Contractors who keep road banks, orchards and solar farms need a remote-controlled tracked lawn mower, so that nobody has to walk or ride on a steep slope. The operator stands clear, steers it and sets the height of cut from the hand set. The machine works in wet grass, dust and rain, meets hidden stones and stumps, and passes under branches that must not catch on it. Stones must not fly out at front or rear. It works about six hours a day, far from a socket, with short stops only. If the radio link fails or the stop button is pressed, travel and cutting must stop.

The maker builds 300 a year, for the middle of the market: cost matters, but so does repair in the field. It is a general metalworking firm with machining, cutting, forming, welding and coating. Outside suppliers offer castings, forgings, mouldings, rubber goods, electronics, engines and drives.

| Need | Target or limit |
|---|---|
| Cutting width | 550 mm |
| Height of cut, set by remote | 20 to 150 mm |
| Slope, working across | 45° |
| Slope, straight up and down | 30° |
| Area while cutting | at least 1,400 m² an hour |
| Time between stops for energy | at least 45 minutes |
| Length of such a stop | at most 10 minutes |
| Width, between posts | at most 1,050 mm |
| Length, on a trailer | at most 1,000 mm |
| Height, under panels | at most 800 mm |
| Mass | at most 180 kg |
| Blade tip speed | at most 96.5 m/s |
| Blade at rest after a stop | within 3 s |
| On-board supply, for the users' chargers | 24 V |

## Design

**What the bank asks**

The slope rules everything else, so I start with weight. I budget 140 kg, but a first sum of the pieces comes to about 158 kg, so I size at 158 kg, or 1,550 N. I estimate the centre of mass at 287 mm above the ground. With the track centres 390 mm from the middle, the machine tips sideways at atan(390/287) = 54°. The idlers touch the ground about 300 mm either side of the middle, which gives only 46° fore and aft. So 45° holds across the bank, and 30° is the limit straight up and down, where the machine also starts and brakes. The driver ramps each start and stop over a second.

For energy I compare batteries with petrol. Six hours at an average of some 2.4 kW is 14 kWh, about 100 kg of lithium cells at 150 Wh/kg. That breaks the mass limit. A petrol engine refuels in minutes. Hydraulic track drive would bring pump, hoses and oil onto grassland, so the engine turns the blade directly and a generator by belt, and two 24 V gearmotors drive the tracks.

**Where the motors can go**

The deck fills the space between the side plates: 580 mm wide in a 592 mm gap. Low sprockets would push the motors behind the deck and stretch the machine to about 950 mm, with the teeth in the soil. I raise the sprockets to 346 mm instead. The tracks become triangles, and the motors lie across the rear above the deck.

A nine-tooth sprocket on 60 mm pitch moves the track 540 mm a turn. At 3,000 rpm through 30:1 that is 0.9 m/s. With 50 mm of overlap the machine cuts 0.5 × 0.9 × 3,600 = 1,620 m² an hour. Climbing 30° takes 775 N, plus about 130 N of rolling drag. On the 86 mm pitch radius that is 39 Nm a side, against 48 Nm rated. Turning there takes about 0.7 × 1,340 N × 0.6 m / 4 = 141 Nm. Over the 780 mm between the tracks that adds 180 N to the outer one and lifts it to about 55 Nm, inside the 96 Nm peak. A spring-applied 4 Nm brake on each motor holds about 120 Nm at the sprocket, and a hand lever releases it for towing.

Each track runs on two idlers and two rollers in a 4 mm folded beam. Two 60 × 30 × 3 tubes carry the beam from a leg of the side plate. If the whole machine stands on one rear idler, the nearer tube carries 7.4 kN and sees about 74 MPa. On a 45° bank the lower track twists the plate by some 170 Nm. The plate alone, 140 mm high and 4 mm thick, would see about 230 MPa of shear, well past the 135 MPa or so at which S235 yields in shear, so a closed 25 × 40 × 2.5 tube runs along it, and takes that twist at about 40 MPa. Eye bolts slide the idlers 40 mm to set the tension.

**Raising a running engine**

Engine, generator and cutter rise with the deck, about 49 kg in all. Four screws at the corners would need synchronising. Four equal cranks keep the deck level by geometry. With 150 mm arms, the 130 mm range takes 25.7° either way and shifts the deck only 15 mm lengthwise. Two actuators push the front cranks, which a cross tube joins, and tie rods bring the rear cranks along. The rear pins ride in level slots, so only the tie rods couple front and rear. At the lowest cut the load is 480 N × 135 mm = 65 Nm on a 93 mm lever, so 700 N, against 2,000 N from the pair. The 100 mm stroke covers the range exactly, and the self-locking screws hold it.

The 3 mm deck top is too soft under an engine. A 5 mm hat-shaped pad bridges it from one hanger plate to the other, and also covers the belt.

**Blades that meet stones**

A rigid bar would send every stone's blow into the crankshaft. I hang two blades on a 6 mm carrier, so they fold back. At 3,200 rpm the tip runs at 0.275 m × 335 rad/s = 92 m/s. Each blade pulls 0.21 kg × 0.21 m × 335² = 5 kN on its pin, or 62 MPa of pressure between a 20 mm shoulder and the 4 mm blade. The blades step down 6 mm, so the edges run below all bolt heads. A curtain of 26 chains closes the rear of the deck and a slit rubber flap the front.

**Making 300 a year**

At this volume, dies for the chassis don't pay. Plates are laser cut and folded, with tabs and slots that locate many of them for welding; tubes are sawn, and the hoop arches rolled. S235 serves for nearly all of it, with DC01 for the hood and box. Wheels are the exception: eight a machine make 2,400 a year, enough for two moulds. They are PBT-GF30, which takes up hardly any water, so the bored bearing seats keep their size. Sprocket and blade hubs, pulleys and axles are turned from C45, sprockets cut from 450 HB plate, and blades hardened from 42CrMo4. Engine, gearmotors, tracks, actuators and most electrics are bought; the control board is our own.

**Power, cables and stopping**

Two 12 V, 24 Ah batteries stand at the front: 13 kg to balance 14 kg of gearmotors. The generator gives 28 V at 43 A, but both tracks at rated load draw 56 A, so long climbs drain the batteries. At full output it takes about 1.5 kW of the engine's 3.5 kW at 3,200 rpm, leaving about 2 kW to cut. The isolator cuts every load from batteries and generator alike.

The stop button's two contacts open the supply of the lift and of all relay coils. A flywheel brake at once earths the magneto and grips the flywheel. A delay relay on the control board holds the tracks' relays for 1.2 s more, so that the driver can ramp down before the track brakes close. Loss of radio does the same to engine and tracks. Cables to the deck hang in slack loops for its full travel, and no two kinds of plug fit each other.

**Assembly and service**

The chassis is welded and coated, then takes wheels, drives, tracks and cranks. Engine, generator and belt are built on the pad at the bench. The deck comes in from below, the hanger screws go in, and the hexagon tie rods level it in place. Batteries, box, hoops and hood follow. A cover under the deck opens for a belt change, once the cutter and its hub are off, and the box has a door at the rear.

**Check against the brief**

Cutting width is met at 550 mm and height of cut at 20 to 150 mm, but with no stroke to spare: each millimetre of welding error at the actuators shifts the range by about 1.3 mm. So each actuator's rod ends in a screwed eye, to set the range on each machine: half a turn is 0.75 mm and shifts it by about 1 mm, and a thin nut locks the eye. The deck does not float, so 20 mm is for level ground. Where that is too hard for the tracks' spikes, they lift the machine by up to 8 mm unless they are screwed out. The tracks run outside the cut, so the machine leaves about 195 mm uncut beside a wall.

Balance across a 45° bank is met: the machine tips at 53° even at the highest cut. Grip at 45° needs the lugs to bite as hard as the weight presses, and the engine must keep its oil and fuel supply at that tilt; both are to be tested. At the 0.7 I take for turning, the tracks slide at atan(0.7) = 35°, so each link carries two screw-in steel spikes, which scar turf. At 45° the bank pulls 1,550 × sin 45° = 1,100 N against 770 N of such grip, so the 40 spikes in the ground must hold 330 N, or about 8 N each. At a grip of 1.0, a turn on 30° takes about 61 Nm on the outer track, still inside the 96 Nm peak. Few splash-lubricated engines may tilt so far, so I buy one released for 45°, at a higher price. Turned nose down there, the machine tips after 1° more, so the control board has a tilt sensor, and stops any turn past 30° of pitch. On banks steeper than that it must also hold turns to 17° a second, with a gyroscope that isn't in the model yet: the ramp of a second then adds 9° of heading, and the pitch ends at asin(sin 45° × sin 54°) = 35°. This is to be tested. For 30° up and down, torque is met, and so is balance with ramped stops. The brakes can pull 2 × 120 / 0.086 = 2,790 N, but 1,550 × cos 30° × 300 / 287 = 1,400 N lifts the rear. So after the stop button or a lost radio the delay relay, for the tracks alone, lets the driver ramp down first, over 0.45 m, which takes 775 + 158 × 0.9 = 920 N. Should the driver fail to ramp, the brakes close at full speed after about 1.1 m, and a blown main fuse still closes them at once. Either can lift the rear, so the track brakes must be weaker: at 1.5 Nm each they would pull 1,050 N, which still holds the 775 N. A sudden stop downhill is then to be tested with both, as is grip on wet grass.

Area is met at 1,620 m² an hour. The 1.3 litre tank should last about an hour: to be tested. Filling it takes a few minutes, but a hot engine must cool first, and batteries drained by long climbs need longer, so the 10 minutes are to be tested. The control board slows long climbs to what the generator feeds, by about a tenth at 30°. That leaves about 1,460 m² an hour before any time for turns, too near the 1,400 asked, so the area on such banks is to be tested.

Width is met at 939 mm over the tension lugs, against 1,050 mm, length at 877 mm over the spikes, or at most 896 mm with the idlers run out, against 1,000 mm, and height at 700 mm, or 708 mm where the spikes don't sink in, against 800 mm. Mass is met at about 158 kg of the 180 kg allowed, though over my budget.

Tip speed is met at 92 m/s with the engine governed to 3,200 rpm; 96.5 m/s would come at 3,350 rpm, so the governor is to be checked on each machine without load, when it runs fastest. The 3 s stop is to be tested. The brake's 5 Nm alone needs 0.05 kg m² × 335 / 5 = 3.4 s, and engine drag should bring it to about 2.5 s. That drag is a guess, so the engine's maker must be asked for a 7 Nm brake, which alone needs 2.4 s. The 24 V supply is met, with a charging socket on the box.

Both tracks at peak draw 112 A through an 80 A fuse, which it must stand for seconds: to be tested. So are the stop on lost radio, thrown stones, rain and dust, tall wet grass on the 2 kW left to cut, and the hoops under branches or in a roll. The aerial stands 43 mm and the starter grip 38 mm above the hoops, where a branch can catch them, so both must move below that line. At the highest cut the chains end 117 mm and the flap 133 mm above the ground, so both must reach lower to keep stones in. There are no encoders, so the operator corrects the steering by eye. The hand set is still to be chosen, to match the receiver. The 300 a year suit these processes. The price is not costed, so the parts must be priced before release to show whether it suits the middle of the market.

design.py (build123d, millimetres) builds the pieces and their assembly, and ends with product, the parts list, where each made piece names the folder of its shop programs. Its other words: bodies: what moves as one, the first standing still; joins: how the copies of a body hold; joints: a tree, each at 0 in the pose drawn; loops: pins that close a linkage; couples: gears, screws, belts and cables; cables: drawn only; order: each copy with the way it comes from, and how far; show: about six seconds of the product at work; yearly: how many are made in a year; spec: the ratings, loads, sizes and flows of such a product; drives: what moves each axis; tools: tool points with their payload. Part 1 of 4:

FILE: design.py
"""Radio-controlled tracked slope mower with a 550 mm cut. x is forward, y left, z up."""
import math

from build123d import *


RIGHT, LEFT = SIDES = (-1, 1)
X, Y, Z = Vector(1, 0, 0), Vector(0, 1, 0), Vector(0, 0, 1)
BASE = (Align.CENTER, Align.CENTER, Align.MIN)
CLEAR = {3: 3.4, 4: 4.5, 5: 5.5, 6: 6.6, 8: 9, 10: 11, 12: 13}  # clearance holes
CLINCH = {5: (6.4, 8.7, 2), 6: (8.7, 11, 4)}  # self-clinching nuts: shank, body, height
PITCH = {3: 0.5, 4: 0.7, 5: 0.8, 6: 1, 8: 1.25, 10: 1.5, 12: 1.75}
TAB_L, TAB_PLAY, TAB_SHORT = 20, 0.3, 0.5  # tabs and slots locate the welded pieces, and end just short of the far face

# Chassis
FRAME_Y, SIDE_T = 300, 4  # outer face of a side plate
INSIDE_Y = FRAME_Y - SIDE_T
REAR_X, FRONT_X = -355, 345
FRAME_Z, SILL_Z, SILL_W, SILL_X = 245, 385, 22, -110
EAR_Z = 425  # the plate rises round the gearbox and the rear post
LEG_WAIST, LEG_FOOT, LEG_Z = (-30, 200), (-125, 275), (112, 145, 205)
LEG_CUT_X, LEG_CUT_Z = 160, 150  # the foot is cut back for a spanner on the inner tension nuts
MEMBER_T, MEMBER_W, MEMBER_Z = 3, 40, 360  # rear cross member
TRAY_X, TRAY_Z = (250, 339), 295  # front cross member, which carries the batteries
MEMBER_TABS = [(REAR_X + MEMBER_T / 2, 310, MEMBER_T, TAB_L), (REAR_X + MEMBER_W - TAB_L / 2, MEMBER_Z - MEMBER_T / 2, TAB_L, MEMBER_T)]  # x, z, length, height
TRAY_TABS = [(x, TRAY_Z - TAB_L / 2, MEMBER_T, TAB_L) for x in (TRAY_X[0] + MEMBER_T / 2, TRAY_X[1] - MEMBER_T / 2)]
RAIL_W, RAIL_H, RAIL_T, RAIL_L = 25, 40, 2.5, TRAY_X[1] - REAR_X  # tube along each side plate, behind the track
STUB_W, STUB_H, STUB_T, STUB_X, STUB_Z = 60, 30, 3, (5, 95), 136  # they stand in windows of the leg
LEG_BOX_T, LEG_BOX_INSET, LEG_BOX_Z = 3, 6, STUB_Z + STUB_H / 2
RIB_T, RIB_H, RIB_TIP, RIB_SPAN = 6, 125, 12, 120

# Hoops and hood
HOOP_W, HOOP_D, HOOP_T = 20, 40, 2
HOOP_Y = INSIDE_Y - HOOP_W / 2
ARCH_X, ARCH_Z, ARCH_R = -35, 198, 500
ARCH_VENT, ARCH_VENT_ANGLES = 5, (-33, 44)  # they vent the welds, and hold the arch while its mitres are cut
REAR_POST_X, FRONT_POST_X = -330, FRONT_X - HOOP_D / 2
REAR_POST_Z, FRONT_POST_Z = MEMBER_Z + 1, 298
REAR_POST_BOLTS, FRONT_POST_BOLTS, POST_SLEEVE = (378, 408), (316, 356), 14
WELD_CHAMFER = 1.5
HOOD_T, HOOD_BEND, HOOD_GAP, HOOD_LIP, HOOD_FLAT, HOOD_Z = 1.5, 3, 1, 28, 20, 300
HOOD_START = 15  # degrees ahead of the crown
HOOD_SCREW_ANGLES, HOOD_SCREW_Z, RIVET_HOLE = (18, 41), (400, 485), 7  # M5 rivet nuts
LAMP_Y, LAMP_Z, LAMP_SCREW = 170, 455, 34
GRIP_ANGLE, GRIP_Y, GUIDE_T, GUIDE_HOLE = -25, 256, 3, 12  # starter grip on the left hoop
GROMMET_BORE, GROMMET_LIP, GRIP_SPIGOT = 8, 2, 8.6  # the grommet holds the stowed grip by its spigot

# Running gear
TRACK_Y, TRACK_W, TRACK_T, TRACK_PITCH, TRACK_LINKS = 390, 120, 12, 60, 33
LUG_H, HORN_H, HORN_GAP, WINDOW_L, WINDOW_W = 18, 22, 34, 36, 16
SPIKE_D, SPIKE_H = 5, 8  # steel spikes, which hold the tracks on banks past 35 degrees
TREAD = TRACK_T + LUG_H
IDLER_R, ROLLER_R, RIM_W = 90, 65, 30
IDLER_Z, ROLLER_Z = TREAD + IDLER_R, TREAD + ROLLER_R
REAR_IDLER_X, ROLLER_X = -305, (-115, 52)
SPROCKET_X, SPROCKET_Z, TEETH, SPROCKET_T = -203, 346, 9, 10
PITCH_R = TEETH * TRACK_PITCH / math.tau
BEARING_D, BEARING_OD, BEARING_W, BEARING_GRIP, SEAT_STOCK = 20, 47, 14, 0.1, 0.2  # 6204, pressed into the wheel
SPACER_L, SPACER_OD, SPACER_ID, SPACER_EDGE = 20, 27, 21, 0.6
WHEEL_W, WHEEL_WALL, WHEEL_RIB, WHEEL_RIBS, DRAFT = 2 * BEARING_W + SPACER_L, 3, 1.8, 10, 1
BEAM_T, BEAM_Z, BEAM_R, BEAM_REAR_X = 4, 170, 42, -336
WHEEL_STACK, STACK_PLAY = 2 * BEARING_W + 3 * SPACER_L, 0.6  # the wheels slide in with this play, and their bolts draw the walls up to the spacers
BEAM_IN = WHEEL_STACK + STACK_PLAY
BEAM_OUT = BEAM_IN + 2 * BEAM_T
AXLE_D, AXLE_L, AXLE_TAP = BEARING_D - 0.04, WHEEL_STACK - 0.4, 26
SLACK, TAKE_UP = 32, 8  # an idler's travel to the rear and to the front
LUG_T, LUG_W, TENSION_D, TENSION_T, EYE_W, EYE_L = 8, 30, 25, 12, 12, 130  # the screws stand 18 off the wall, room for a spanner's head
REAR_LUG_X = -228
STUB_L = TRACK_Y - BEAM_OUT / 2 - INSIDE_Y

# Gearmotor, with its flange on the inside of the side plate
GEAR_RATIO, GEAR_D, GEAR_L, GEAR_FLANGE, GEAR_PCD = 30, 100, 60, 140, 120
NOSE_D, NOSE_L, OUTPUT_D, OUTPUT_KEY = 80, 58, 25, (8, 7, 32)
OUTPUT_KEYWAY = OUTPUT_D / 2 + 3.3  # DIN 6885
MOTOR_L, MOTOR_SHAFT, BRAKE_D, BRAKE_L, RELEASE_L = 135, 11, 87, 36, 80
HUB_D, HUB_FLANGE, HUB_FLANGE_T, HUB_L, HUB_PCD = 42, 90, 11, 38, 68
HUB_Y = TRACK_Y + SPROCKET_T / 2 - HUB_L

# Lift: four equal arms
CUT, CUT_LOW, CUT_HIGH = 130, 20, 150
ARM, LEVER, TUBE_LEVER, TIE_LEVER, LEVER_LEAN = 150, 117, 147, 38, -8  # the actuators' whole stroke gives the whole range of cut
FRONT_PIVOT, REAR_PIVOT = Vector(268, 0, 360), Vector(21, 0, 318)
CRANK_Y, CRANK_T = 264, 8
PIVOT_D, PIVOT_L, PIVOT_WASHER, PIVOT_BUSH, BUSH_FLANGE = 16, 40, 2.5, 22, 3
CRANK_HUB_D, PIVOT_FLOAT = 34, 2  # the float takes up the scatter of the welded widths
CRANK_HUB_L = PIVOT_L - 2 * BUSH_FLANGE - PIVOT_FLOAT
CRANK_HUB_Y = INSIDE_Y - PIVOT_WASHER - PIVOT_L / 2
CROSS_D, CROSS_T = 25, 2
HANGER_T, HANGER_PIN, HANGER_BUSH, HANGER_FOOT, HANGER_SLOT = 5, 10, 16, 70, 6  # the rear pins ride in level slots, so that only the tie rods couple the cranks
STRINGER_X, STRINGER_H, STRINGER_END, STRINGER_TABS = (-240, 235), 45, 8, (-200, 0, 195)  # the rib that joins the two hangers of a side
GUSSET_TAB = 12
HANGER_Y = CRANK_Y - CRANK_T / 2 - 1 - BUSH_FLANGE - HANGER_T / 2
TIE_SPACER, TIE_SPACER_D, TIE_SPACER_BORE, BALL_W, ROD_END_L, ROD_END_THREAD = 6, 16, 8.2, 12, 36, 16
TIE_HEXAGON, TIE_BODY = 10, 150
TIE_Y = CRANK_Y + CRANK_T / 2 + TIE_SPACER + BALL_W / 2
ACTUATOR_PIN, ACTUATOR_CLOSED, FORK_GAP, PIN_HOLE = Vector(-1.5, 0, 470), 205, 21, 6.3
PIN_SPARE = 1.5  # a pin's end float in its welded fork
ACTUATOR_Y = CRANK_Y - (CRANK_T + FORK_GAP) / 2
FORK_Y = CRANK_Y - CRANK_T - FORK_GAP
BRACKET_X, BRACKET_Y = 16, FORK_Y - CRANK_T
SADDLE_LEG, SADDLE_H = 8.5, 17  # the actuator lugs straddle their stub and keep it square
CLIP_D, CLIP_T, CLIP_BOLT = 20, 1, Vector(12, 0, 400)  # carries the battery and lamp cables
CLIP = CLIP_BOLT + Vector(0, CRANK_T / 2 + CLIP_T + CLIP_D / 2 - FORK_Y, 21)

# Deck
DECK_T, SKIRT_T = 3, 2.5  # the top, which carries the engine; sides, belt cover and flap strip
DECK_IN, DECK_Z, SKIRT_Z = 575, CUT + 85, CUT - 5
DECK_REAR, DECK_FRONT, APRON_SLOPE, APRON_Z = -335, 315, 30, CUT + 18
BLADE_X = -5
BLADE_D, BLADE_W, BLADE_T, BLADE_EDGE, BLADE_BEVEL = 550, 50, 4, 52, 30  # two swinging blades on a carrier
BLADE_PIVOT, BLADE_SHOULDER, BLADE_HOLE, BLADE_PLAY = 165, 20, 20.4, 0.5
BLADE_STEP, STEP_X, STEP_ANGLE, BLADE_BEND = 6, 24, 12, 10  # the edges run below all bolt heads
WING_X, WING_W, WING_ANGLE = (62, 100), 16, 20
CARRIER_T, CARRIER_W, CARRIER_Z, CARRIER_HOLE = 6, 64, BLADE_STEP + BLADE_T + BLADE_PLAY, 12.2
BAFFLE_T, BAFFLE_ANGLE = 2, 110
CHAIN_D, CHAIN_P, CHAIN_W, CHAIN_LINKS, CHAINS, CHAIN_STEP = 5, 21, 18, 3, 26, 22
CHAIN_X, CHAIN_Z = DECK_REAR - 11, CUT + 32
HOOK_T, HOOK_R, HOOK_H, HOOK_SLOT, HOOK_Y = 3, 11, 8, 6.2, [k * CHAIN_STEP for k in (-7, 0, 7)]
FLAP_T, FLAP_H, FLAP_Z, FLAP_BOLTS, STRIP_W = 4, 62, CUT + 35, (-260, -130, 0, 130, 260), 20
FLAP_SLITS, FLAP_SLIT = 7, (36, 4)
PAD_T, PAD_H, PAD_X, PAD_Y, PAD_FOOT = 5, 45, (-165, 115), (-244, 244), 32  # it bridges the deck from one hanger plate to the other
PAD_BOLT_OUT, PAD_BOLT_STEP = 21, 222  # the end bolts stand beside the hanger plates
PAD_Z = DECK_Z + PAD_H
PAD_BOLTS = [(x, k * PAD_BOLT_STEP) for x in (PAD_X[0] - PAD_BOLT_OUT, PAD_X[1] + PAD_BOLT_OUT) for k in (-1, 0, 1)]

# Engine, generator and belt; heights from the top of the pad
CRANK_D, CRANK_KEY, CRANK_SHOULDER, CRANK_END, ENGINE_PCD, ENGINE_PILOT = 22.2, 4.76, -8, -80, 203, 50
ENGINE_FEET, STARTER_ANGLE, FLYWHEEL_BRAKE_ANGLE = (55, 180, 305), 195, 158
BELT_LENGTH, BELT_TOP, BELT_H, BELT_OVER, GROOVE_ANGLE, GROOVE_H, BELT_Z = 640, 13, 8, 3.3, 34, 12, -26  # section A, datum length; grooves to ISO 4183
CRANK_PULLEY, GENERATOR_PULLEY, PULLEY_W, PULLEY_HUB = 95, 75, 20, 40
GENERATOR_ANGLE, GENERATOR_D, GENERATOR_H, GENERATOR_SHAFT, GENERATOR_KEY = 109, 120, 82, 17, 5
GENERATOR_PCD, GENERATOR_BOLTS, GENERATOR_EAR = 148, (90, 270), 10  # two ears, clamped from above on cup head bolts whose necks ride in the pad's slots
BELT_SLACK, BELT_TAKE_UP = 22, 14  # the generator's travel inward and outward
HATCH_R, HATCH_PAST, COVER_LAP, COVER_BOLTS = 58, -4, 8, ((-10, 160), 68)  # the opening under the belt; its bolts along and across
BLADE_HUB_FLANGE, BLADE_HUB_T, BLADE_HUB_KEYED, BLADE_HUB_RELIEF, BLADE_BOLTS = 80, 12, 60, 28, 64
CENTRE_BOLT, CENTRE_BOLT_L = 3 / 8 * IN, 2.75 * IN
BLADE_HUB_L = PAD_Z + BELT_Z - PULLEY_W / 2 - CUT - CARRIER_Z - CARRIER_T
PILOT_D, PILOT_L, PILOT_BORE, PILOT_FLANGE, PILOT_FLANGE_T = BLADE_HUB_RELIEF - 0.04, CARRIER_T + 8, 10, 42, 4  # the centre washer centres the carrier on the hub
EXHAUST, TAIL_D, TAIL_T, TAIL_L, TAIL_SCREW, TAIL_HOLE = Vector(172, 112, 28), 22, 1, 88, 12, 28  # the exhaust goes down into the cutting chamber, where the blades' air thins it

# Control box and batteries
BOX_T, BOX_X, BOX_Y, BOX_EAVE, BOX_TOP, BOX_SLOPE, BOX_FLANGE = 1.5, (-452, -318), 175, 510, 575, 30, 20
BOX_RIDGE = BOX_X[0] + (BOX_TOP - BOX_EAVE) / math.tan(math.radians(BOX_SLOPE))
WALL_X, FLOOR_Z = BOX_X[1] - BOX_T, MEMBER_Z + BOX_T  # inner faces
VENT, VENT_X, VENT_Z = (76, 5), -378, (385, 405, 425, 445, 465)
BOX_BOLT_X, BOX_BOLT_Y = -334, (-145, -65, 65, 145)
LID_SCREW_Z, LID_SCREW_UP, SWITCH_UP, SWITCH_Y = (380, 488), (26, 106), 66, 120
LID_LIP, LIP_GAP, DOOR_TOP, DOOR_FLANGE = 12, 0.5, BOX_EAVE - 4, 12
GAUGE, GAUGE_Z, PANEL_HOLE = (40, 68), 432, 22.3
STOP_X, STOP_Z = -395, 462
MOTOR_GLAND_X, MOTOR_GLAND_Y, GLAND_Z = -428, 118, 412
GLANDS = {"plus": (-96, 16), "minus": (-68, 16), "charge": (-40, 16), "starter plus": (39, 16), "starter minus": (65, 16), "generator": (94, 20)}  # y and thread
PLUGS = {"right lift": (-150, "Lift"), "lamps": (-124, "Lamp"), "right brake": (-13, "Brake"), "left brake": (13, "Brake"), "engine": (123, "Engine"), "left lift": (150, "Lift")}  # y and kind
PLUG_THREAD, PLUG_L, CHARGER_X, CHARGER_Z = 16, 58, -385, 502  # M12 circular connectors
DRIVER_X, DRIVER_SCREWS = -392, (64, 88)
REGULATOR_Y, REGULATOR_Z, REGULATOR_SCREWS = 122, 495, (60, 76)
CONTACTOR_Y, CONTACTOR_Z, CONTACTOR_SCREWS = -128, 455, 48
RECEIVER_Y, RECEIVER_Z, RECEIVER_SCREWS, AERIAL_H, SMA = -125, 550, 36, 115, 6.35  # the aerial stands above the lid, on an SMA socket
FUSE_BLOCK_Y, FUSE_BLOCK_Z, FUSE_BLOCK_SCREWS = -125, 505, 44
BOARD, BOARD_T, BOARD_Z, BOARD_HOLES, STANDOFF = (150, 90), 1.6, 495, (140, 80), 8
SOCKETS = {"lift": (50, -35), "lamps": (25, -36), "contactor": (8, -36), "brakes": (-12, -36), "engine": (-40, -36),
           "supply": (58, 35), "stop": (42, 35), "gauge": (16, 38), "receiver": (-4, 38), "driver": (-24, 38), "start": (-48, 38)}  # on the board
BATTERY, BATTERY_POLE = (77, 181, 170), (24, 74)
BATTERY_X, BATTERY_Y, BATTERY_Z = sum(TRAY_X) / 2, BATTERY[1] / 2, FRAME_Z + MEMBER_T
CLAMP_T, CLAMP_BOLT_Y, CLAMP_BOLT_Z, CLAMP_REACH = 2, 208, 277, 58
FOAM_W, FOAM_T, FOAM_GAP, CLAMP_EAR_X, CLAMP_EAR_H = 25, 5, 3.5, TRAY_X[0] + 12, 22  # the foam is squeezed by 30%
CLAMP_Y, CLAMP_Z = BATTERY[1] + FOAM_GAP + CLAMP_T, BATTERY_Z + BATTERY[2] + FOAM_GAP + CLAMP_T
FUSE_X, FUSE_Y, FUSE_SCREWS = (293, 266), 60, 60  # main fuse and generator's fuse


# Geometry that several pieces share

def polar(radius, degrees):
    return Vector(radius * math.cos(math.radians(degrees)), radius * math.sin(math.radians(degrees)))


def leaning(length, degrees):
    """In the side view: from upright, toward the front."""
    return Vector(length * math.sin(math.radians(degrees)), 0, length * math.cos(math.radians(degrees)))


def at(point, axis=Z, x_dir=None):
    """The place of a piece whose own z points along axis."""
    axis = Vector(axis).normalized()
    return Location(Plane(Vector(point), x_dir or (Y if abs(axis.Y) < 1e-6 and abs(axis.X) > 1e-6 else X), axis))


def outline(*corners):
    """A face through corners (u, v) or (u, v, radius)."""
    points, ends = [Vector(c[0], c[1]) for c in corners], []
    for k, (p, corner) in enumerate(zip(points, corners)):
        back, on = (points[k - 1] - p).normalized(), (points[(k + 1) % len(points)] - p).normalized()
        radius, half = corner[2] if len(corner) > 2 else 0, math.radians(back.get_angle(on)) / 2
        reach = radius / math.tan(half)
        ends.append((p + back * reach, p + (back + on).normalized() * (radius / math.sin(half) - radius) if radius else None, p + on * reach))
    with BuildSketch() as sketch:
        with BuildLine():
            for k, (start, middle, end) in enumerate(ends):
                if (start - ends[k - 1][2]).length > 1e-6:
                    Line(ends[k - 1][2], start)
                if middle is not None:
                    ThreePointArc(start, middle, end)
        make_face()
    face = sketch.sketch.face()
    return face if face.normal_at().Z > 0 else -face


def folded(t, *corners):
    """The section of a sheet that lies to the left of the corners; each bend has the inside radius t, or its own third number."""
    points = [Vector(c[0], c[1]) for c in corners]
    lefts = [Z.cross(b - a).normalized() for a, b in zip(points, points[1:])]
    near, far = [], []
    for k, (p, corner) in enumerate(zip(points, corners)):
        a, b = lefts[max(k - 1, 0)], lefts[min(k, len(lefts) - 1)]
        q, radius, turn = p + (a + b) * (t / (1 + a.dot(b))), corner[2] if len(corner) > 2 else t, a.cross(b).Z
        radii = (0, 0) if abs(turn) < 1e-9 else (radius + t, radius) if turn > 0 else (radius, radius + t)
        near.append((p.X, p.Y, radii[0]))
        far.append((q.X, q.Y, radii[1]))
    return outline(*near, *far[::-1])


def wrap(wheels):
    """A band round wheels (u, v, radius), anticlockwise: the angles at which it meets and leaves each."""
    leaves = [math.degrees(math.atan2(b[1] - a[1], b[0] - a[0]) - math.acos((a[2] - b[2]) / math.dist(a[:2], b[:2]))) for a, b in zip(wheels, wheels[1:] + wheels[:1])]
    return [(leaves[k - 1], leaves[k - 1] + (leaves[k] - leaves[k - 1]) % 360) for k in range(len(wheels))]


def band(wheels, offset=0.0):
    """The face inside that band, grown by offset."""
    arcs = [[Vector(u, v) + polar(r + offset, a) for a in (meet, (meet + leave) / 2, leave)] for (u, v, r), (meet, leave) in zip(wheels, wrap(wheels))]
    with BuildSketch() as sketch:
        with BuildLine():
            for k, arc in enumerate(arcs):
                Line(arcs[k - 1][2], arc[0])
                ThreePointArc(*arc)
        make_face()
    return sketch.sketch.face()


def along_band(wheels, length):
    """The point and the outward angle at that length from where the band meets the first wheel."""
    angles = wrap(wheels)
    while True:
        for k, ((u, v, r), (meet, leave)) in enumerate(zip(wheels, angles)):
            if length <= r * math.radians(leave - meet):
                angle = meet + math.degrees(length / r)
                return Vector(u, v) + polar(r, angle), angle
            length -= r * math.radians(leave - meet)
            following = wheels[(k + 1) % len(wheels)]
            start, end = Vector(u, v) + polar(r, leave), Vector(*following[:2]) + polar(following[2], leave)
            if length <= (end - start).length:
                return start + (end - start).normalized() * length, leave
            length -= (end - start).length


def tensioned(wheels_at, length, place):
    """The place of the sliding wheel at which the band has its length."""
    for _ in range(8):
        place += (length - band(wheels_at(place)).outer_wire().length) / 2
    return place


def track_wheels(front_x):
    return [(SPROCKET_X, SPROCKET_Z, PITCH_R), (REAR_IDLER_X, IDLER_Z, IDLER_R + TRACK_T / 2), (front_x, IDLER_Z, IDLER_R + TRACK_T / 2)]


def belt_wheels(distance):
    return [(0, 0, CRANK_PULLEY / 2), (distance, 0, GENERATOR_PULLEY / 2)]


def arm_angle(cut):
    return math.degrees(math.asin((cut - (CUT_LOW + CUT_HIGH) / 2) / ARM))


def lever_pin(angle):
    return FRONT_PIVOT + leaning(LEVER, angle + LEVER_LEAN)


def actuator_length(cut):
    return (lever_pin(arm_angle(cut)) - ACTUATOR_PIN).length


def arch_z(x, radius):
    return ARCH_Z + math.sqrt(radius ** 2 - (x - ARCH_X) ** 2)


def mitre(post_x):
    """The outer and the inner corner where a post meets the arch."""
    out = math.copysign(HOOP_D / 2, post_x)
    return (post_x + out, arch_z(post_x + out, ARCH_R)), (post_x - out, arch_z(post_x - out, ARCH_R - HOOP_D))


def on_arch(angle, y, above=0.0):
    return at(Vector(ARCH_X, y, ARCH_Z) + leaning(ARCH_R + above, angle), leaning(1, angle))


def on_slope(up, y, below=0.0):
    """On the sloping face of the box's lid, up from its eave."""
    normal = leaning(1, -BOX_SLOPE)
    return at(Vector(BOX_X[0], y, BOX_EAVE) + leaning(up, 90 - BOX_SLOPE) - normal * below, normal)


def grid(u, v):
    return [(a * u / 2, b * v / 2) for a in (-1, 1) for b in (-1, 1)]


def ring_of(diameter, angles):
    return [(polar(diameter / 2, a).X, polar(diameter / 2, a).Y) for a in angles]


FRONT_IDLER_X = tensioned(track_wheels, TRACK_LINKS * TRACK_PITCH, 300)
FRONT_LUG_X = FRONT_IDLER_X - 100
RIB_X = (REAR_X + 1 + RIB_T / 2, SPROCKET_X - RIB_SPAN / 2, SPROCKET_X + RIB_SPAN / 2)
BULKHEAD_X = (STUB_X[0] - (STUB_W - RIB_T) / 2, STUB_X[1] + (STUB_W - RIB_T) / 2)
BELT_DISTANCE = tensioned(belt_wheels, BELT_LENGTH, 200)
ENGINE = Vector(BLADE_X, 0, PAD_Z)
GENERATOR = ENGINE + polar(BELT_DISTANCE, GENERATOR_ANGLE)
HATCH_L = round(BELT_DISTANCE) + HATCH_PAST
ON_HATCH = Location((BLADE_X, 0, DECK_Z), (0, 0, GENERATOR_ANGLE))
COVER_HOLES = [(u, s * COVER_BOLTS[1]) for s in SIDES for u in COVER_BOLTS[0][::-s]]
ARM_ANGLE = arm_angle(CUT)
ARM_END, TIE_END = leaning(ARM, ARM_ANGLE - 90), leaning(-TIE_LEVER, ARM_ANGLE + LEVER_LEAN)
TIE_WAY = (FRONT_PIVOT - REAR_PIVOT).normalized()
TIE_ROD_L = round((FRONT_PIVOT - REAR_PIVOT).length - 2 * (ROD_END_L - ROD_END_THREAD) - 5, -1) - 5
ACTUATOR_WAY = (lever_pin(ARM_ANGLE) - ACTUATOR_PIN).normalized()
CORNERS = (45, 135, 225, 315)
GEAR_BOLTS = [(SPROCKET_X + u, SPROCKET_Z + v) for u, v in ring_of(GEAR_PCD, CORNERS)]
POST_BOLTS = [(REAR_POST_X, z) for z in REAR_POST_BOLTS] + [(FRONT_POST_X, z) for z in FRONT_POST_BOLTS]
HANGER_PINS = [pivot + ARM_END for pivot in (FRONT_PIVOT, REAR_PIVOT)]
GUSSET_Y = HANGER_Y + HANGER_T / 2
GUSSET_W = DECK_IN / 2 - GUSSET_Y
BLADE_TIP = math.sqrt(BLADE_D ** 2 - BLADE_W ** 2) / 2 - BLADE_PIVOT  # from the pivot; the corners run on the cutting circle
FUSE_STUDS = [(x, FUSE_Y + s * FUSE_SCREWS / 2) for x in FUSE_X for s in SIDES]
LID_SCREW_Y = BOX_Y - BOX_FLANGE / 2 - 2


# Shapes of stock and of turned pieces

def turned(*corners):
    """A solid of revolution about z through corners (radius, z)."""
    with BuildPart() as part:
        revolve(Plane.XZ * outline(*corners), Axis.Z)
    return part.part


def sleeve(outside, bore, length, edge=0.3):
    with BuildPart() as part:
        Cylinder(outside / 2, length, align=BASE)
        Hole(bore / 2)
        if edge:
            chamfer(part.edges().filter_by(GeomType.CIRCLE), edge)
    return part.part


def tube_section(width, height, wall):
    with BuildSketch() as sketch:
        RectangleRounded(width, height, 1.5 * wall)
        RectangleRounded(width - 2 * wall, height - 2 * wall, 0.5 * wall, mode=Mode.SUBTRACT)
    return sketch.sketch


def box_tube(width, height, wall, length):
    with BuildPart() as tube:
        extrude(tube_section(width, height, wall), length)
    return tube.part


def plate(face, t, holes=()):
    """A flat piece that stands in the side view, about y = 0, with holes (x, z, diameter)."""
    with BuildPart() as part:
        with BuildSketch(Plane.XZ):
            add(face)
            for x, z, d in holes:
                with Locations((x, z)):
                    Circle(d / 2, mode=Mode.SUBTRACT)
        extrude(amount=t / 2, both=True)
    return part.part


def tab_sections(tabs, play=0.0):
    """The sections of tabs (u, v, length, height), or with play their slots."""
    with BuildSketch() as sketch:
        for u, v, length, height in tabs:
            with Locations((u, v)):
                Rectangle(length + play, height + play)
    return sketch.sketch


def stub_windows():
    with BuildSketch() as sketch:
        with Locations(*[(x, STUB_Z + TAB_PLAY) for x in STUB_X]):  # a stub lies on its window's lower edge
            RectangleRounded(STUB_W + 2 * TAB_PLAY, STUB_H + 2 * TAB_PLAY, 1.5 * STUB_T)
    return sketch.sketch


def keyway(bore, width, reach):
    """The section of a bore with its keyway toward +x."""
    with BuildSketch() as sketch:
        Circle(bore / 2)
        Rectangle(reach, width, align=(Align.MIN, Align.CENTER))
    return sketch.sketch


# Chassis

def make_left_side_plate():
    """Its outer face lies on y = 0, and the sill is folded outward."""
    bend_z = SILL_Z - 2 * SIDE_T
    with BuildPart() as side:
        with BuildSketch(Plane.XZ):
            add(outline((REAR_X, FRAME_Z, 4), (LEG_WAIST[0], FRAME_Z, 15), (LEG_WAIST[0], LEG_Z[2], 40), (LEG_FOOT[0], LEG_Z[1], 15), (LEG_FOOT[0], LEG_Z[0], 6),
                        (LEG_CUT_X, LEG_Z[0], 6), (LEG_CUT_X, LEG_CUT_Z, 10), (LEG_FOOT[1], LEG_CUT_Z, 3), (LEG_WAIST[1], LEG_Z[2], 40), (LEG_WAIST[1], FRAME_Z, 15), (FRONT_X, FRAME_Z, 4),
                        (FRONT_X, bend_z), (SILL_X, bend_z), (SILL_X, bend_z - 8, 4), (SILL_X - 10, bend_z - 8, 4), (SILL_X - 30, EAR_Z, 30), (REAR_X, EAR_Z, 6)))
            with Locations((SPROCKET_X, SPROCKET_Z)):
                Circle(NOSE_D / 2 + 0.25, mode=Mode.SUBTRACT)
            with Locations(*GEAR_BOLTS, *POST_BOLTS):
                Circle(CLEAR[8] / 2, mode=Mode.SUBTRACT)
            with Locations(*[(p.X, p.Z) for p in (FRONT_PIVOT, REAR_PIVOT)]):
                Circle(12.3 / 2, mode=Mode.SUBTRACT)
            with Locations(((FRONT_PIVOT + TIE_END).X, (FRONT_PIVOT + TIE_END).Z)):
                Circle(11, mode=Mode.SUBTRACT)  # for the socket on the tie rod's bolt
            add(tab_sections(MEMBER_TABS + TRAY_TABS, TAB_PLAY), mode=Mode.SUBTRACT)
            add(stub_windows(), mode=Mode.SUBTRACT)
        extrude(amount=SIDE_T)
        extrude(Plane.YZ.offset(SILL_X) * folded(SIDE_T, (SILL_W - SIDE_T, SILL_Z), (-SIDE_T, SILL_Z), (-SIDE_T, bend_z)), FRONT_X - SILL_X)
    return side.part


def make_right_side_plate():
    with BuildPart() as side:
        add(mirror(make_left_side_plate(), Plane.XZ, mode=Mode.PRIVATE))
    return side.part


def make_rear_member():
    front = REAR_X + MEMBER_W
    with BuildPart() as member:
        extrude(Plane.XZ * folded(MEMBER_T, (front, MEMBER_Z), (REAR_X, MEMBER_Z), (REAR_X, FRAME_Z), (front, FRAME_Z)), INSIDE_Y, both=True)
        extrude(Plane.XZ * tab_sections(MEMBER_TABS), FRAME_Y - TAB_SHORT, both=True)
        with Locations(*[(BOX_BOLT_X, y, MEMBER_Z) for y in BOX_BOLT_Y]):
            Hole(CLEAR[6] / 2, MEMBER_T)
    return member.part


def make_battery_tray():
    with BuildPart() as tray:
        extrude(Plane.XZ * folded(MEMBER_T, (TRAY_X[0], TRAY_Z), (TRAY_X[0], FRAME_Z), (TRAY_X[1], FRAME_Z), (TRAY_X[1], TRAY_Z)), INSIDE_Y, both=True)
        extrude(Plane.XZ * tab_sections(TRAY_TABS), FRAME_Y - TAB_SHORT, both=True)
        with Locations(*[at((TRAY_X[0], s * CLAMP_BOLT_Y, CLAMP_BOLT_Z), -X) for s in SIDES]):
            Hole(CLEAR[6] / 2, MEMBER_T)
        with Locations(*[(BATTERY_X, s * CLAMP_BOLT_Y, BATTERY_Z) for s in SIDES]):
            Hole(6, MEMBER_T)  # drains
    return tray.part


def make_rail():
    return box_tube(RAIL_W, RAIL_H, RAIL_T, RAIL_L)


def make_leg_box():
    """It stands on the side plate at y = 0, and closes the leg between the stubs and the rail."""
    half = (LEG_WAIST[1] - LEG_WAIST[0]) / 2 - LEG_BOX_INSET
    with BuildPart() as box:
        extrude(folded(LEG_BOX_T, (half, 0), (half, RAIL_W), (-half, RAIL_W), (-half, 0)), FRAME_Z - LEG_BOX_Z)
    return box.part


def make_side_rib():
    """It stands on the rail and on the side plate at y = 0, beside the gearbox or the rear post."""
    with BuildPart() as rib:
        with BuildSketch(Plane.YZ):
            add(outline((0, 0), (RAIL_W - 1, 0), (RAIL_W - 1, 0.6 * RIB_H, 20), (RIB_TIP, RIB_H, 5), (0, RIB_H)))
        extrude(amount=RIB_T / 2, both=True)
    return rib.part


def make_beam_stub():
    return box_tube(STUB_W, STUB_H, STUB_T, STUB_L)


def make_track_beam():
    half, bend_z = BEAM_OUT / 2, BEAM_Z - 2 * BEAM_T
    with BuildPart() as beam:
        extrude(Plane.YZ.offset(BEAM_REAR_X) * folded(BEAM_T, (half, bend_z), (half, BEAM_Z), (-half, BEAM_Z), (-half, bend_z)), FRONT_IDLER_X - BEAM_REAR_X)
        with BuildSketch(Plane.XZ.offset(half - BEAM_T), Plane.XZ.offset(-half)):
            with Locations(((BEAM_REAR_X + FRONT_IDLER_X) / 2, bend_z - BEAM_R)):
                SlotCenterToCenter(FRONT_IDLER_X - BEAM_REAR_X, 2 * BEAM_R)
            with Locations((REAR_IDLER_X - (SLACK - TAKE_UP) / 2, IDLER_Z), (FRONT_IDLER_X - (SLACK - TAKE_UP) / 2, IDLER_Z)):
                SlotCenterToCenter(SLACK + TAKE_UP, CLEAR[10], mode=Mode.SUBTRACT)
            with Locations(*[(x, ROLLER_Z) for x in ROLLER_X]):
                Circle(CLEAR[10] / 2, mode=Mode.SUBTRACT)
            add(tab_sections([(x, IDLER_Z, LUG_T, LUG_W / 2) for x in (REAR_LUG_X, FRONT_LUG_X)], TAB_PLAY), mode=Mode.SUBTRACT)
        extrude(amount=BEAM_T)
        with BuildSketch(Plane.XY.offset(BEAM_Z)):  # the idlers stand up through the top
            with Locations((REAR_IDLER_X - SLACK, 0), (FRONT_IDLER_X, 0)):
                SlotCenterToCenter(2 * (IDLER_R + SLACK - 10), RIM_W + 20)
            add(tab_sections([(x, 0, RIB_T, TAB_L) for x in BULKHEAD_X], TAB_PLAY))
        extrude(amount=-BEAM_T, mode=Mode.SUBTRACT)
    return beam.part


def make_beam_bulkhead():
    """It ties the beam's two walls together in line with a stub; its corners clear the bends."""
    half, top, corner = BEAM_IN / 2, BEAM_Z - BEAM_T, BEAM_T + 1
    with BuildPart() as bulkhead:
        with BuildSketch(Plane.YZ):
            add(outline((-half, LEG_Z[0]), (half, LEG_Z[0]), (half, top - corner), (half - corner, top), (corner - half, top), (-half, top - corner)))
            with Locations((0, top)):
                Rectangle(TAB_L, 2 * (BEAM_T - TAB_SHORT))
        extrude(amount=RIB_T / 2, both=True)
    return bulkhead.part


def make_tension_lug():
    """It stands on the beam's wall at y = 0."""
    eye = TENSION_T + EYE_W / 2
    with BuildPart() as lug:
        with BuildSketch(Plane.YZ):
            add(outline((0, -LUG_W / 2), (eye + 13, -LUG_W / 2, 10), (eye + 13, LUG_W / 2, 10), (0, LUG_W / 2)))
            Rectangle(2 * (BEAM_T - TAB_SHORT), LUG_W / 2)
            with Locations((eye, 0)):
                Circle(CLEAR[10] / 2, mode=Mode.SUBTRACT)
        extrude(amount=LUG_T / 2, both=True)
    return lug.part


def make_actuator_stub():
    return box_tube(HOOP_D, HOOP_W, HOOP_T, INSIDE_Y - BRACKET_Y)


def make_actuator_lug():
    """It sits on its stub like a saddle, and is welded to the top and to both sides."""
    seat, middle = SILL_Z - 5 - ACTUATOR_PIN.Z, BRACKET_X - ACTUATOR_PIN.X
    foot, inside, outside, corner = seat - SADDLE_H, (HOOP_D + TAB_PLAY) / 2, HOOP_D / 2 + SADDLE_LEG, 1.5 * HOOP_T
    clip = CLIP_BOLT - ACTUATOR_PIN
    shape = outline((middle - outside, foot, 2), (middle - inside, foot), (middle - inside, seat, corner), (middle + inside, seat, corner), (middle + inside, foot),
                    (middle + outside, foot, 2), (middle + outside, seat + 5, 20), (11, -30, 20), (11, 11, 10), (-11, 11, 10))
    return plate(shape, CRANK_T, [(0, 0, PIN_HOLE), (clip.X, clip.Z, 6)])  # M6


# Hoops and hood

def make_hoop_arch():
    """Rolled the hard way about its own origin."""
    with BuildPart() as arch:
        revolve(Plane.XY * Pos(ARCH_R - HOOP_D / 2, 0) * tube_section(HOOP_D, HOOP_W, HOOP_T), Axis((0, 0, 0), (0, -1, 0)), 180)
        for post_x in (REAR_POST_X, FRONT_POST_X):
            outer, inner = (Vector(x - ARCH_X, z - ARCH_Z) for x, z in mitre(post_x))
            a, b = outer + (outer - inner) * 2, inner + (inner - outer) * 2
            extrude(Plane.XZ * outline((a.X, a.Y), (b.X, b.Y), (b.X, -1), (1.5 * a.X, -1)), HOOP_W, both=True, mode=Mode.SUBTRACT)
        with Locations(*[at(leaning(ARCH_R, a), leaning(1, a)) for a in HOOD_SCREW_ANGLES]):
            Hole(RIVET_HOLE / 2, HOOP_T + 1)
        with Locations(*[at(leaning(ARCH_R - HOOP_D / 2, a), Y) for a in ARCH_VENT_ANGLES]):
            Hole(ARCH_VENT / 2)
    return arch.part


def post(post_x, foot, bolts, rivet_nuts=()):
    (outer_x, outer_z), (inner_x, inner_z) = mitre(post_x)
    with BuildPart() as tube:
        extrude(tube_section(HOOP_D, HOOP_W, HOOP_T), outer_z - foot + 1)
        split(bisect_by=Plane(at((0, 0, (outer_z + inner_z) / 2 - foot), (math.copysign(outer_z - inner_z, -post_x), 0, HOOP_D))), keep=Keep.BOTTOM)
        with Locations(*[at((0, 0, z - foot), Y) for z in bolts]):
            Hole(POST_SLEEVE / 2 + 0.1)
        for z in rivet_nuts:
            with Locations(at((HOOP_D / 2, 0, z - foot), X)):
                Hole(RIVET_HOLE / 2, HOOP_T + 1)
    return tube.part


def make_rear_post():
    return post(REAR_POST_X, REAR_POST_Z, REAR_POST_BOLTS)


def make_front_post():
    return post(FRONT_POST_X, FRONT_POST_Z, FRONT_POST_BOLTS, HOOD_SCREW_Z)


def make_post_sleeve():
    """It goes through a post, which the bolt would crush; its welds lie in the chamfers, and are dressed flush."""
    r, bore = POST_SLEEVE / 2, CLEAR[8] / 2
    return turned((bore, 0), (r - WELD_CHAMFER, 0), (r, WELD_CHAMFER), (r, HOOP_W - WELD_CHAMFER), (r - WELD_CHAMFER, HOOP_W), (bore, HOOP_W))


def make_rope_guide():
    with BuildPart() as guide:
        with BuildSketch():
            add(outline((-16, -16, 12), (16, -16, 12), (16, HOOP_Y - GRIP_Y + 4, 2), (-16, HOOP_Y - GRIP_Y + 4, 2)))
            Circle(GUIDE_HOLE / 2, mode=Mode.SUBTRACT)
        extrude(amount=GUIDE_T)
    return guide.part


def make_hood():
    radius, front = ARCH_R + HOOD_GAP, FRONT_X + HOOD_GAP
    end = math.degrees(math.asin((front - HOOD_FLAT - ARCH_X) / radius))
    centre = Vector(ARCH_X, 0, ARCH_Z)
    eave = centre + leaning(radius, HOOD_START) - leaning(HOOD_FLAT + HOOD_BEND, HOOD_START + 90)
    lip = eave - leaning(HOOD_LIP, HOOD_START)
    crown = centre + leaning(radius / math.cos(math.radians(end - HOOD_START) / 2), (end + HOOD_START) / 2)
    brow = centre + leaning(radius, end) + leaning(HOOD_FLAT / math.cos(math.radians(end)), end + 90)
    with BuildPart() as hood:
        extrude(Plane.XZ * folded(HOOD_T, (lip.X, lip.Z), (eave.X, eave.Z, HOOD_BEND), (crown.X, crown.Z, radius), (brow.X, brow.Z, HOOD_BEND), (front, HOOD_Z)), INSIDE_Y, both=True)
        with BuildSketch(Plane(on_arch(HOOD_START, 0, 10))):  # the lip hangs between the hoops
            with Locations(*[(s * HOOP_Y, HOOD_FLAT + 6) for s in SIDES]):
                Rectangle(HOOP_W + 8, 20)
        extrude(amount=-HOOD_LIP - 20, mode=Mode.SUBTRACT)
        with Locations(*hood_screws(HOOD_GAP + HOOD_T)):
            Hole(CLEAR[6] / 2, 4)
        with Locations(*[at((front + HOOD_T, s * LAMP_Y + u, LAMP_Z), X) for s in SIDES for u in (-LAMP_SCREW, LAMP_SCREW)]):
            Hole(CLEAR[5] / 2, 4)
        with Locations(*[at((front + HOOD_T, s * LAMP_Y, LAMP_Z), X) for s in SIDES]):
            Hole(6, 4)
    return hood.part


def hood_screws(above):
    return [p for s in SIDES for p in [on_arch(a, s * HOOP_Y, above) for a in HOOD_SCREW_ANGLES] + [at((FRONT_X + above, s * HOOP_Y, z), X) for z in HOOD_SCREW_Z]]


# Running gear

def wheel(radius, bored=True):
    """Moulded and parted at z = 0: hub for two 6204 bearings, middle web, rim and ribs. The seats are bored afterwards."""
    slope, seat, half = math.tan(math.radians(DRAFT)), (BEARING_OD - BEARING_GRIP) / 2, WHEEL_W / 2
    hub, rim, web = seat + WHEEL_WALL - 0.3, radius - WHEEL_WALL - 0.4, WHEEL_WALL / 2
    cored = [(seat - SEAT_STOCK - 0.6 * slope * (half - z), z) for z in (half - 1 - SEAT_STOCK / 0.7, SPACER_L / 2, 0)]
    bore = [(seat, half - 1), (seat, SPACER_L / 2), *cored[1:]] if bored else cored[::2]
    with BuildPart() as part:
        revolve(Plane.XZ * outline((radius, 0), (radius - slope * RIM_W / 2, RIM_W / 2, 1.5), (rim + slope * RIM_W / 2, RIM_W / 2), (rim, web, 1),
                                   (hub + 0.6 * slope * half, web, 0.8), (hub, half), (seat + 0.7, half), *bore), Axis.Z)
        with BuildSketch():
            with PolarLocations((hub + rim) / 2, WHEEL_RIBS):
                Rectangle(rim - hub + 3, WHEEL_RIB)
        extrude(amount=RIM_W / 2 - 3, taper=DRAFT)
        with BuildSketch():  # the outer rings stop on these
            with PolarLocations(seat - 1, WHEEL_RIBS, 180 / WHEEL_RIBS):
                Rectangle(4, WHEEL_RIB + 0.4)
        extrude(amount=SPACER_L / 2, taper=DRAFT)
        mirror(about=Plane.XY)
    return part.part


def make_idler():
    return wheel(IDLER_R)


def make_roller():
    return wheel(ROLLER_R)


def make_axle():
    with BuildPart() as axle:
        Cylinder(AXLE_D / 2, AXLE_L)
        chamfer(axle.edges().filter_by(GeomType.CIRCLE), 1)
        for way in (Z, -Z):
            with Locations(at(way * AXLE_L / 2, way)):
                Hole(5, AXLE_TAP)  # M10
    return axle.part


def make_bearing_spacer():
    return sleeve(SPACER_OD, SPACER_ID, SPACER_L, SPACER_EDGE)


def make_tension_washer():
    return sleeve(TENSION_D, CLEAR[10], TENSION_T, 0)


def make_sprocket():
    """Its roots carry the track's cores; a tooth points to +x."""
    root, tip = PITCH_R - TRACK_T / 2, PITCH_R + 9
    with BuildPart() as sprocket:
        with BuildSketch():
            Circle(root)
            with PolarLocations(0, TEETH):
                add(outline((root - 4, -16), (tip, -7, 4), (tip, 7, 4), (root - 4, 16)))
            Circle(HUB_D / 2 + 0.15, mode=Mode.SUBTRACT)
            with Locations(*ring_of(HUB_PCD, CORNERS)):
                Circle(CLEAR[8] / 2, mode=Mode.SUBTRACT)
            with PolarLocations(61, TEETH):
                Circle(11, mode=Mode.SUBTRACT)
        extrude(amount=SPROCKET_T)
    return sprocket.part


def sprocket_hub_profile():
    seat, back, r, flange = HUB_L - SPROCKET_T, HUB_L - SPROCKET_T - HUB_FLANGE_T, HUB_D / 2, HUB_FLANGE / 2
    return [(r - 1, 0), (r, 1), (r, back), (flange - 1, back), (flange, back + 1), (flange, seat - 1), (flange - 1, seat), (r, seat), (r, HUB_L - 1), (r - 1, HUB_L)]


def bore_profile(bore, length, start=0.0):
    """From the far end back to the start, with a lead-in at each mouth."""
    return [(bore / 2 + 0.5, start + length), (bore / 2, start + length - 0.5), (bore / 2, start + 0.5), (bore / 2 + 0.5, start)]


def make_sprocket_hub():
    with BuildPart() as hub:
        revolve(Plane.XZ * outline(*sprocket_hub_profile(), *bore_profile(OUTPUT_D, HUB_L)), Axis.Z)
        extrude(keyway(OUTPUT_D, OUTPUT_KEY[0], OUTPUT_KEYWAY), HUB_L, mode=Mode.SUBTRACT)
        with Locations(*ring_of(HUB_PCD, CORNERS)):
            Hole(4)  # M8
    return hub.part


# Lift; the cranks are drawn with the arm level

def crank(*levers, holes=()):
    ends = [(leaning(ARM, -90), 14), (leaning(-TIE_LEVER, LEVER_LEAN), 12), *levers]
    with BuildSketch() as sketch:
        for end, radius in ends:
            add(band([(0, 0, CRANK_HUB_D / 2 + 8), (end.X, end.Z, radius)]))
    return plate(sketch.sketch, CRANK_T, [(0, 0, CRANK_HUB_D + 0.3), *[(end.X, end.Z, 8) for end, _ in ends[:2]], *holes])  # two holes M8


def make_front_crank():
    pin = leaning(LEVER, LEVER_LEAN)
    return crank((leaning(TUBE_LEVER, LEVER_LEAN), CROSS_D / 2 + 5), holes=[(pin.X, pin.Z, PIN_HOLE)])


def make_rear_crank():
    return crank()


def make_crank_hub():
    return sleeve(CRANK_HUB_D, PIVOT_BUSH, CRANK_HUB_L, 0.5)


def make_cross_tube():
    return sleeve(CROSS_D, CROSS_D - 2 * CROSS_T, 2 * CRANK_Y - CRANK_T, 0)


def make_fork_lug():
    """It is threaded on the cross tube, and makes a fork with the lever."""
    reach = TUBE_LEVER - LEVER
    return plate(band([(0, 0, CROSS_D / 2 + 8), (0, -reach, 12)]), CRANK_T, [(0, 0, CROSS_D + 0.3), (0, -reach, PIN_HOLE)])


def make_tie_spacer():
    return sleeve(TIE_SPACER_D, TIE_SPACER_BORE, TIE_SPACER, 0)


def make_hanger_plate():
    """Two hangers on a rib that spreads their load along the deck; its tabs stand in the deck's top."""
    (start, end), top, half = STRINGER_X, DECK_Z + STRINGER_H, HANGER_FOOT / 2
    front, rear = HANGER_PINS
    hangers = [corner for p in HANGER_PINS for corner in ((p.X + half, top, 15), (p.X + 17, p.Z + 18, 17), (p.X - 17, p.Z + 18, 17), (p.X - half, top, 15))]
    with BuildSketch() as sketch:
        add(outline((start, DECK_Z), (end, DECK_Z), (end, DECK_Z + STRINGER_END), *hangers, (start, DECK_Z + STRINGER_END)))
        add(tab_sections([(x, DECK_Z, TAB_L, 2 * (DECK_T - TAB_SHORT)) for x in STRINGER_TABS]))
        with Locations((rear.X, rear.Z)):
            SlotCenterToCenter(HANGER_SLOT, HANGER_BUSH + TAB_PLAY, mode=Mode.SUBTRACT)
    return plate(sketch.sketch, HANGER_T, [(front.X, front.Z, HANGER_BUSH)])


def make_hanger_gusset():
    """It stands on the deck at z = 0, from a hanger at y = 0 to the deck's side."""
    with BuildPart() as gusset:
        with BuildSketch(Plane.YZ):
            add(outline((0, 0), (GUSSET_W, 0), (GUSSET_W, STRINGER_END), (STRINGER_END, STRINGER_H), (0, STRINGER_H)))
            add(tab_sections([(GUSSET_W / 2, 0, GUSSET_TAB, 2 * (DECK_T - TAB_SHORT))]))
        extrude(amount=HANGER_T / 2, both=True)
    return gusset.part


# Deck

def make_deck_top():
    low = DECK_Z - APRON_SLOPE
    with BuildPart() as deck:
        extrude(Plane.XZ * folded(DECK_T, (DECK_FRONT, APRON_Z), (DECK_FRONT, low), (DECK_FRONT - APRON_SLOPE + 4, DECK_Z), (DECK_REAR + APRON_SLOPE, DECK_Z),
                                  (DECK_REAR, low), (DECK_REAR, APRON_Z)), DECK_IN / 2, both=True)
        with BuildSketch(Plane(ON_HATCH)):  # the belt is changed through it
            with Locations((HATCH_L / 2, 0)):
                SlotCenterToCenter(HATCH_L, 2 * HATCH_R)
            with Locations(*COVER_HOLES):
                Circle(CLINCH[6][0] / 2)
        extrude(amount=-DECK_T, mode=Mode.SUBTRACT)
        with BuildSketch(Plane.XY.offset(DECK_Z)):
            add(tab_sections([(x, s * HANGER_Y, TAB_L, HANGER_T) for s in SIDES for x in STRINGER_TABS], TAB_PLAY))
            add(tab_sections([(p.X, s * (GUSSET_Y + GUSSET_W / 2), HANGER_T, GUSSET_TAB) for s in SIDES for p in HANGER_PINS], TAB_PLAY))
            with Locations(*PAD_BOLTS):
                Circle(CLEAR[8] / 2)
            with Locations((BLADE_X + EXHAUST.X, EXHAUST.Y)):
                Circle(TAIL_HOLE / 2)
        extrude(amount=-DECK_T, mode=Mode.SUBTRACT)
        extrude(Plane.YZ.offset(DECK_REAR) * tab_sections([(y, CHAIN_Z, HOOK_T, HOOK_H) for y in HOOK_Y], TAB_PLAY), DECK_T, mode=Mode.SUBTRACT)
        with Locations(*[at((DECK_FRONT, y, FLAP_Z), X) for y in FLAP_BOLTS]):
            Hole(CLEAR[6] / 2, DECK_T)
    return deck.part


def make_belt_cover():
    """The blade's hub goes through it at the origin, and the generator lies toward +x."""
    ears = [(u, v, 10) for u, v in COVER_HOLES]
    with BuildPart() as cover:
        with BuildSketch():
            add(band([(0, 0, HATCH_R + COVER_LAP), *ears[:2], (HATCH_L, 0, HATCH_R + COVER_LAP), *ears[2:]]))
            Circle(PULLEY_HUB / 2 + 3, mode=Mode.SUBTRACT)
            with Locations(*COVER_HOLES):
                Circle(CLEAR[6] / 2, mode=Mode.SUBTRACT)
        extrude(amount=SKIRT_T)
    return cover.part


def chain_hook():
    """The corners of a hook behind the deck, open upward, in which the chain curtain's rod lies."""
    back, slot, top = CHAIN_X - HOOK_R, HOOK_SLOT / 2, CHAIN_Z + HOOK_H
    return [(DECK_REAR, top), (CHAIN_X + slot, top, 1), (CHAIN_X + slot, CHAIN_Z - slot, slot), (CHAIN_X - slot, CHAIN_Z - slot, slot), (CHAIN_X - slot, top, 1), (back, top, 3), (back, CHAIN_Z - HOOK_R, 8)]


def make_deck_side():
    """Two nuts clamp the chain curtain's rod in its hook."""
    low = DECK_Z - APRON_SLOPE
    return plate(outline((DECK_REAR + 10, SKIRT_Z, 8), (DECK_FRONT, SKIRT_Z, 12), (DECK_FRONT, low, 5), (DECK_FRONT - APRON_SLOPE + 4, DECK_Z, 5), (DECK_REAR + APRON_SLOPE, DECK_Z, 5),
                         (DECK_REAR, low, 5), *chain_hook()), SKIRT_T)


def make_chain_hook():
    with BuildSketch() as sketch:
        add(outline(*chain_hook(), (DECK_REAR, CHAIN_Z - HOOK_R)))
        add(tab_sections([(DECK_REAR, CHAIN_Z, 2 * (DECK_T - TAB_SHORT), HOOK_H)]))
    return plate(sketch.sketch, HOOK_T)


def make_deck_baffle():
    with BuildPart() as baffle:
        with BuildSketch(Plane.XZ.rotated((0, 0, -BAFFLE_ANGLE / 2))):
            with Locations((DECK_IN / 2, 0)):
                Rectangle(BAFFLE_T, DECK_Z - DECK_T - SKIRT_Z, align=Align.MIN)
        revolve(axis=Axis.Z, revolution_arc=BAFFLE_ANGLE)
    return baffle.part

def make_engine_pad():
    """A hat whose closed ends guard the belt; the origin is where the crankshaft meets its top."""
    rear, front = (x - BLADE_X for x in PAD_X)
    start, end, inner = PAD_Y[0] + 2 * PAD_T, PAD_Y[1] - 2 * PAD_T, front - rear - 6 * PAD_T
    with BuildPart() as pad:
        extrude(Plane.XZ.offset(-end) * folded(PAD_T, (front + PAD_FOOT, PAD_T - PAD_H), (front, PAD_T - PAD_H), (front, 0), (rear, 0), (rear, PAD_T - PAD_H), (rear - PAD_FOOT, PAD_T - PAD_H)), end - start)
        for y, way in ((PAD_Y[0], 1), (PAD_Y[1], -1)):
            corners = [(y + way * 2 * PAD_T, 0), (y, 0), (y, 1 - PAD_H)]
            extrude(Plane.YZ.offset((rear + front) / 2) * folded(PAD_T, *corners[::way]), inner / 2, both=True)
        with BuildSketch():
            Circle(ENGINE_PILOT / 2 + 0.2)
            with Locations(*ring_of(ENGINE_PCD, ENGINE_FEET)):
                Circle(CLEAR[8] / 2)
            with Locations(Location(polar(BELT_DISTANCE + (BELT_TAKE_UP - BELT_SLACK) / 2, GENERATOR_ANGLE), (0, 0, GENERATOR_ANGLE))):  # the generator slides out to tension the belt
                SlotCenterToCenter(BELT_SLACK + BELT_TAKE_UP, 24)
                with Locations(*ring_of(GENERATOR_PCD, GENERATOR_BOLTS)):
                    SlotCenterToCenter(BELT_SLACK + BELT_TAKE_UP, CLEAR[8])
        extrude(amount=-PAD_T, mode=Mode.SUBTRACT)
        with Locations(*[(x - BLADE_X, y, PAD_T - PAD_H) for x, y in PAD_BOLTS]):
            Hole(CLEAR[8] / 2, PAD_T)
    return pad.part


def groove_half(depth):
    return BELT_TOP / 2 - depth * math.tan(math.radians(GROOVE_ANGLE / 2))


def pulley_profile(pitch_d):
    """From the lower face up; z = 0 is the middle of the groove."""
    rim, half, top = pitch_d / 2 + BELT_OVER, PULLEY_W / 2, CRANK_SHOULDER - BELT_Z
    return [(rim - 0.5, -half), (rim, 0.5 - half), (rim, -groove_half(0)), (rim - GROOVE_H, -groove_half(GROOVE_H)), (rim - GROOVE_H, groove_half(GROOVE_H)), (rim, groove_half(0)),
            (rim, half - 0.5), (rim - 0.5, half), (PULLEY_HUB / 2, half), (PULLEY_HUB / 2, top - 0.5), (PULLEY_HUB / 2 - 0.5, top)]


def pulley(pitch_d, bore, key):
    length = CRANK_SHOULDER - BELT_Z + PULLEY_W / 2
    with BuildPart() as part:
        revolve(Plane.XZ * outline(*pulley_profile(pitch_d), *bore_profile(bore, length, -PULLEY_W / 2)), Axis.Z)
        extrude(keyway(bore, key, (bore + key) / 2), length, both=True, mode=Mode.SUBTRACT)
    return part.part


def make_crank_pulley():
    return pulley(CRANK_PULLEY, CRANK_D, CRANK_KEY)  # 7/8 inch crankshaft, 3/16 inch key


def make_generator_pulley():
    return pulley(GENERATOR_PULLEY, GENERATOR_SHAFT, GENERATOR_KEY)


def blade_hub_profile():
    r, flange = PULLEY_HUB / 2, BLADE_HUB_FLANGE / 2
    return [(flange - 1, 0), (flange, 1), (flange, BLADE_HUB_T - 1), (flange - 1, BLADE_HUB_T), (r, BLADE_HUB_T, 3), (r, BLADE_HUB_L - 1), (r - 1, BLADE_HUB_L)]


def make_blade_hub():
    step = BLADE_HUB_L - BLADE_HUB_KEYED
    with BuildPart() as hub:
        revolve(Plane.XZ * outline(*blade_hub_profile(), *bore_profile(CRANK_D, BLADE_HUB_KEYED, step), (BLADE_HUB_RELIEF / 2, step), (BLADE_HUB_RELIEF / 2, 0)), Axis.Z)
        extrude(keyway(CRANK_D, CRANK_KEY, (CRANK_D + CRANK_KEY) / 2), BLADE_HUB_L, mode=Mode.SUBTRACT)
        with Locations(*[(x, y, BLADE_HUB_T) for x, y in ring_of(BLADE_BOLTS, (0, 180))]):
            Hole(4, BLADE_HUB_T)  # M8
    return hub.part


def centre_washer_profile():
    r, flange = PILOT_D / 2, PILOT_FLANGE / 2
    return [(flange, -PILOT_FLANGE_T), (flange, 0), (r, 0), (r, PILOT_L - 1), (r - 1, PILOT_L)]


def make_centre_washer():
    """Its flange presses the carrier on the hub at z = 0, and its bored pilot centres both."""
    return turned((PILOT_BORE / 2, -PILOT_FLANGE_T), *centre_washer_profile(), (PILOT_BORE / 2, PILOT_L))


def make_blade_carrier():
    with BuildPart() as carrier:
        with BuildSketch():
            SlotCenterToCenter(2 * BLADE_PIVOT, CARRIER_W)
            Circle(BLADE_HUB_RELIEF / 2, mode=Mode.SUBTRACT)
            with PolarLocations(BLADE_BOLTS / 2, 2):
                Circle(CLEAR[8] / 2, mode=Mode.SUBTRACT)
            with PolarLocations(BLADE_PIVOT, 2):
                Circle(CARRIER_HOLE / 2, mode=Mode.SUBTRACT)
        extrude(amount=CARRIER_T)
    return carrier.part


def blade_blank():
    """It swings about z and leads with its -y side; it steps down from its root, and a wing behind the edge lifts the grass."""
    half, rise = BLADE_W / 2, polar(WING_W, WING_ANGLE)
    step_end = STEP_X + BLADE_STEP / math.tan(math.radians(STEP_ANGLE))
    with BuildPart() as blade:
        extrude(Plane.XZ * folded(BLADE_T, (0, BLADE_STEP), (STEP_X, BLADE_STEP, BLADE_BEND), (step_end, 0, BLADE_BEND), (BLADE_TIP, 0)), half, both=True)
        with Locations((0, 0, BLADE_STEP)):
            Cylinder(half, BLADE_T, arc_size=180, rotation=(0, 0, 90), align=None)
        extrude(Plane.YZ.offset(WING_X[0]) * folded(BLADE_T, (half, 0), (half + BLADE_T, 0, BLADE_BEND), (half + BLADE_T + rise.X, rise.Y)), WING_X[1] - WING_X[0])
        Hole(BLADE_HOLE / 2)
    return blade.part


def make_blade():
    """It folds back under the carrier when it meets a stone."""
    run = BLADE_T / math.tan(math.radians(BLADE_BEVEL))
    with BuildPart() as blade:
        add(blade_blank())
        extrude(Plane.YZ.offset(BLADE_TIP - BLADE_EDGE) * outline((-BLADE_W / 2, 0), (run - BLADE_W / 2, BLADE_T), (-BLADE_W / 2, BLADE_T)), BLADE_EDGE, mode=Mode.SUBTRACT)
    return blade.part


def make_tail_pipe():
    """It hangs from z = 0."""
    with BuildPart() as pipe:
        Cylinder(TAIL_D / 2, TAIL_L, align=(Align.CENTER, Align.CENTER, Align.MAX))
        Hole(TAIL_D / 2 - TAIL_T)
        with Locations(at((TAIL_D / 2, 0, -TAIL_SCREW), X)):
            Hole(CLEAR[4] / 2, TAIL_D / 2)
    return pipe.part
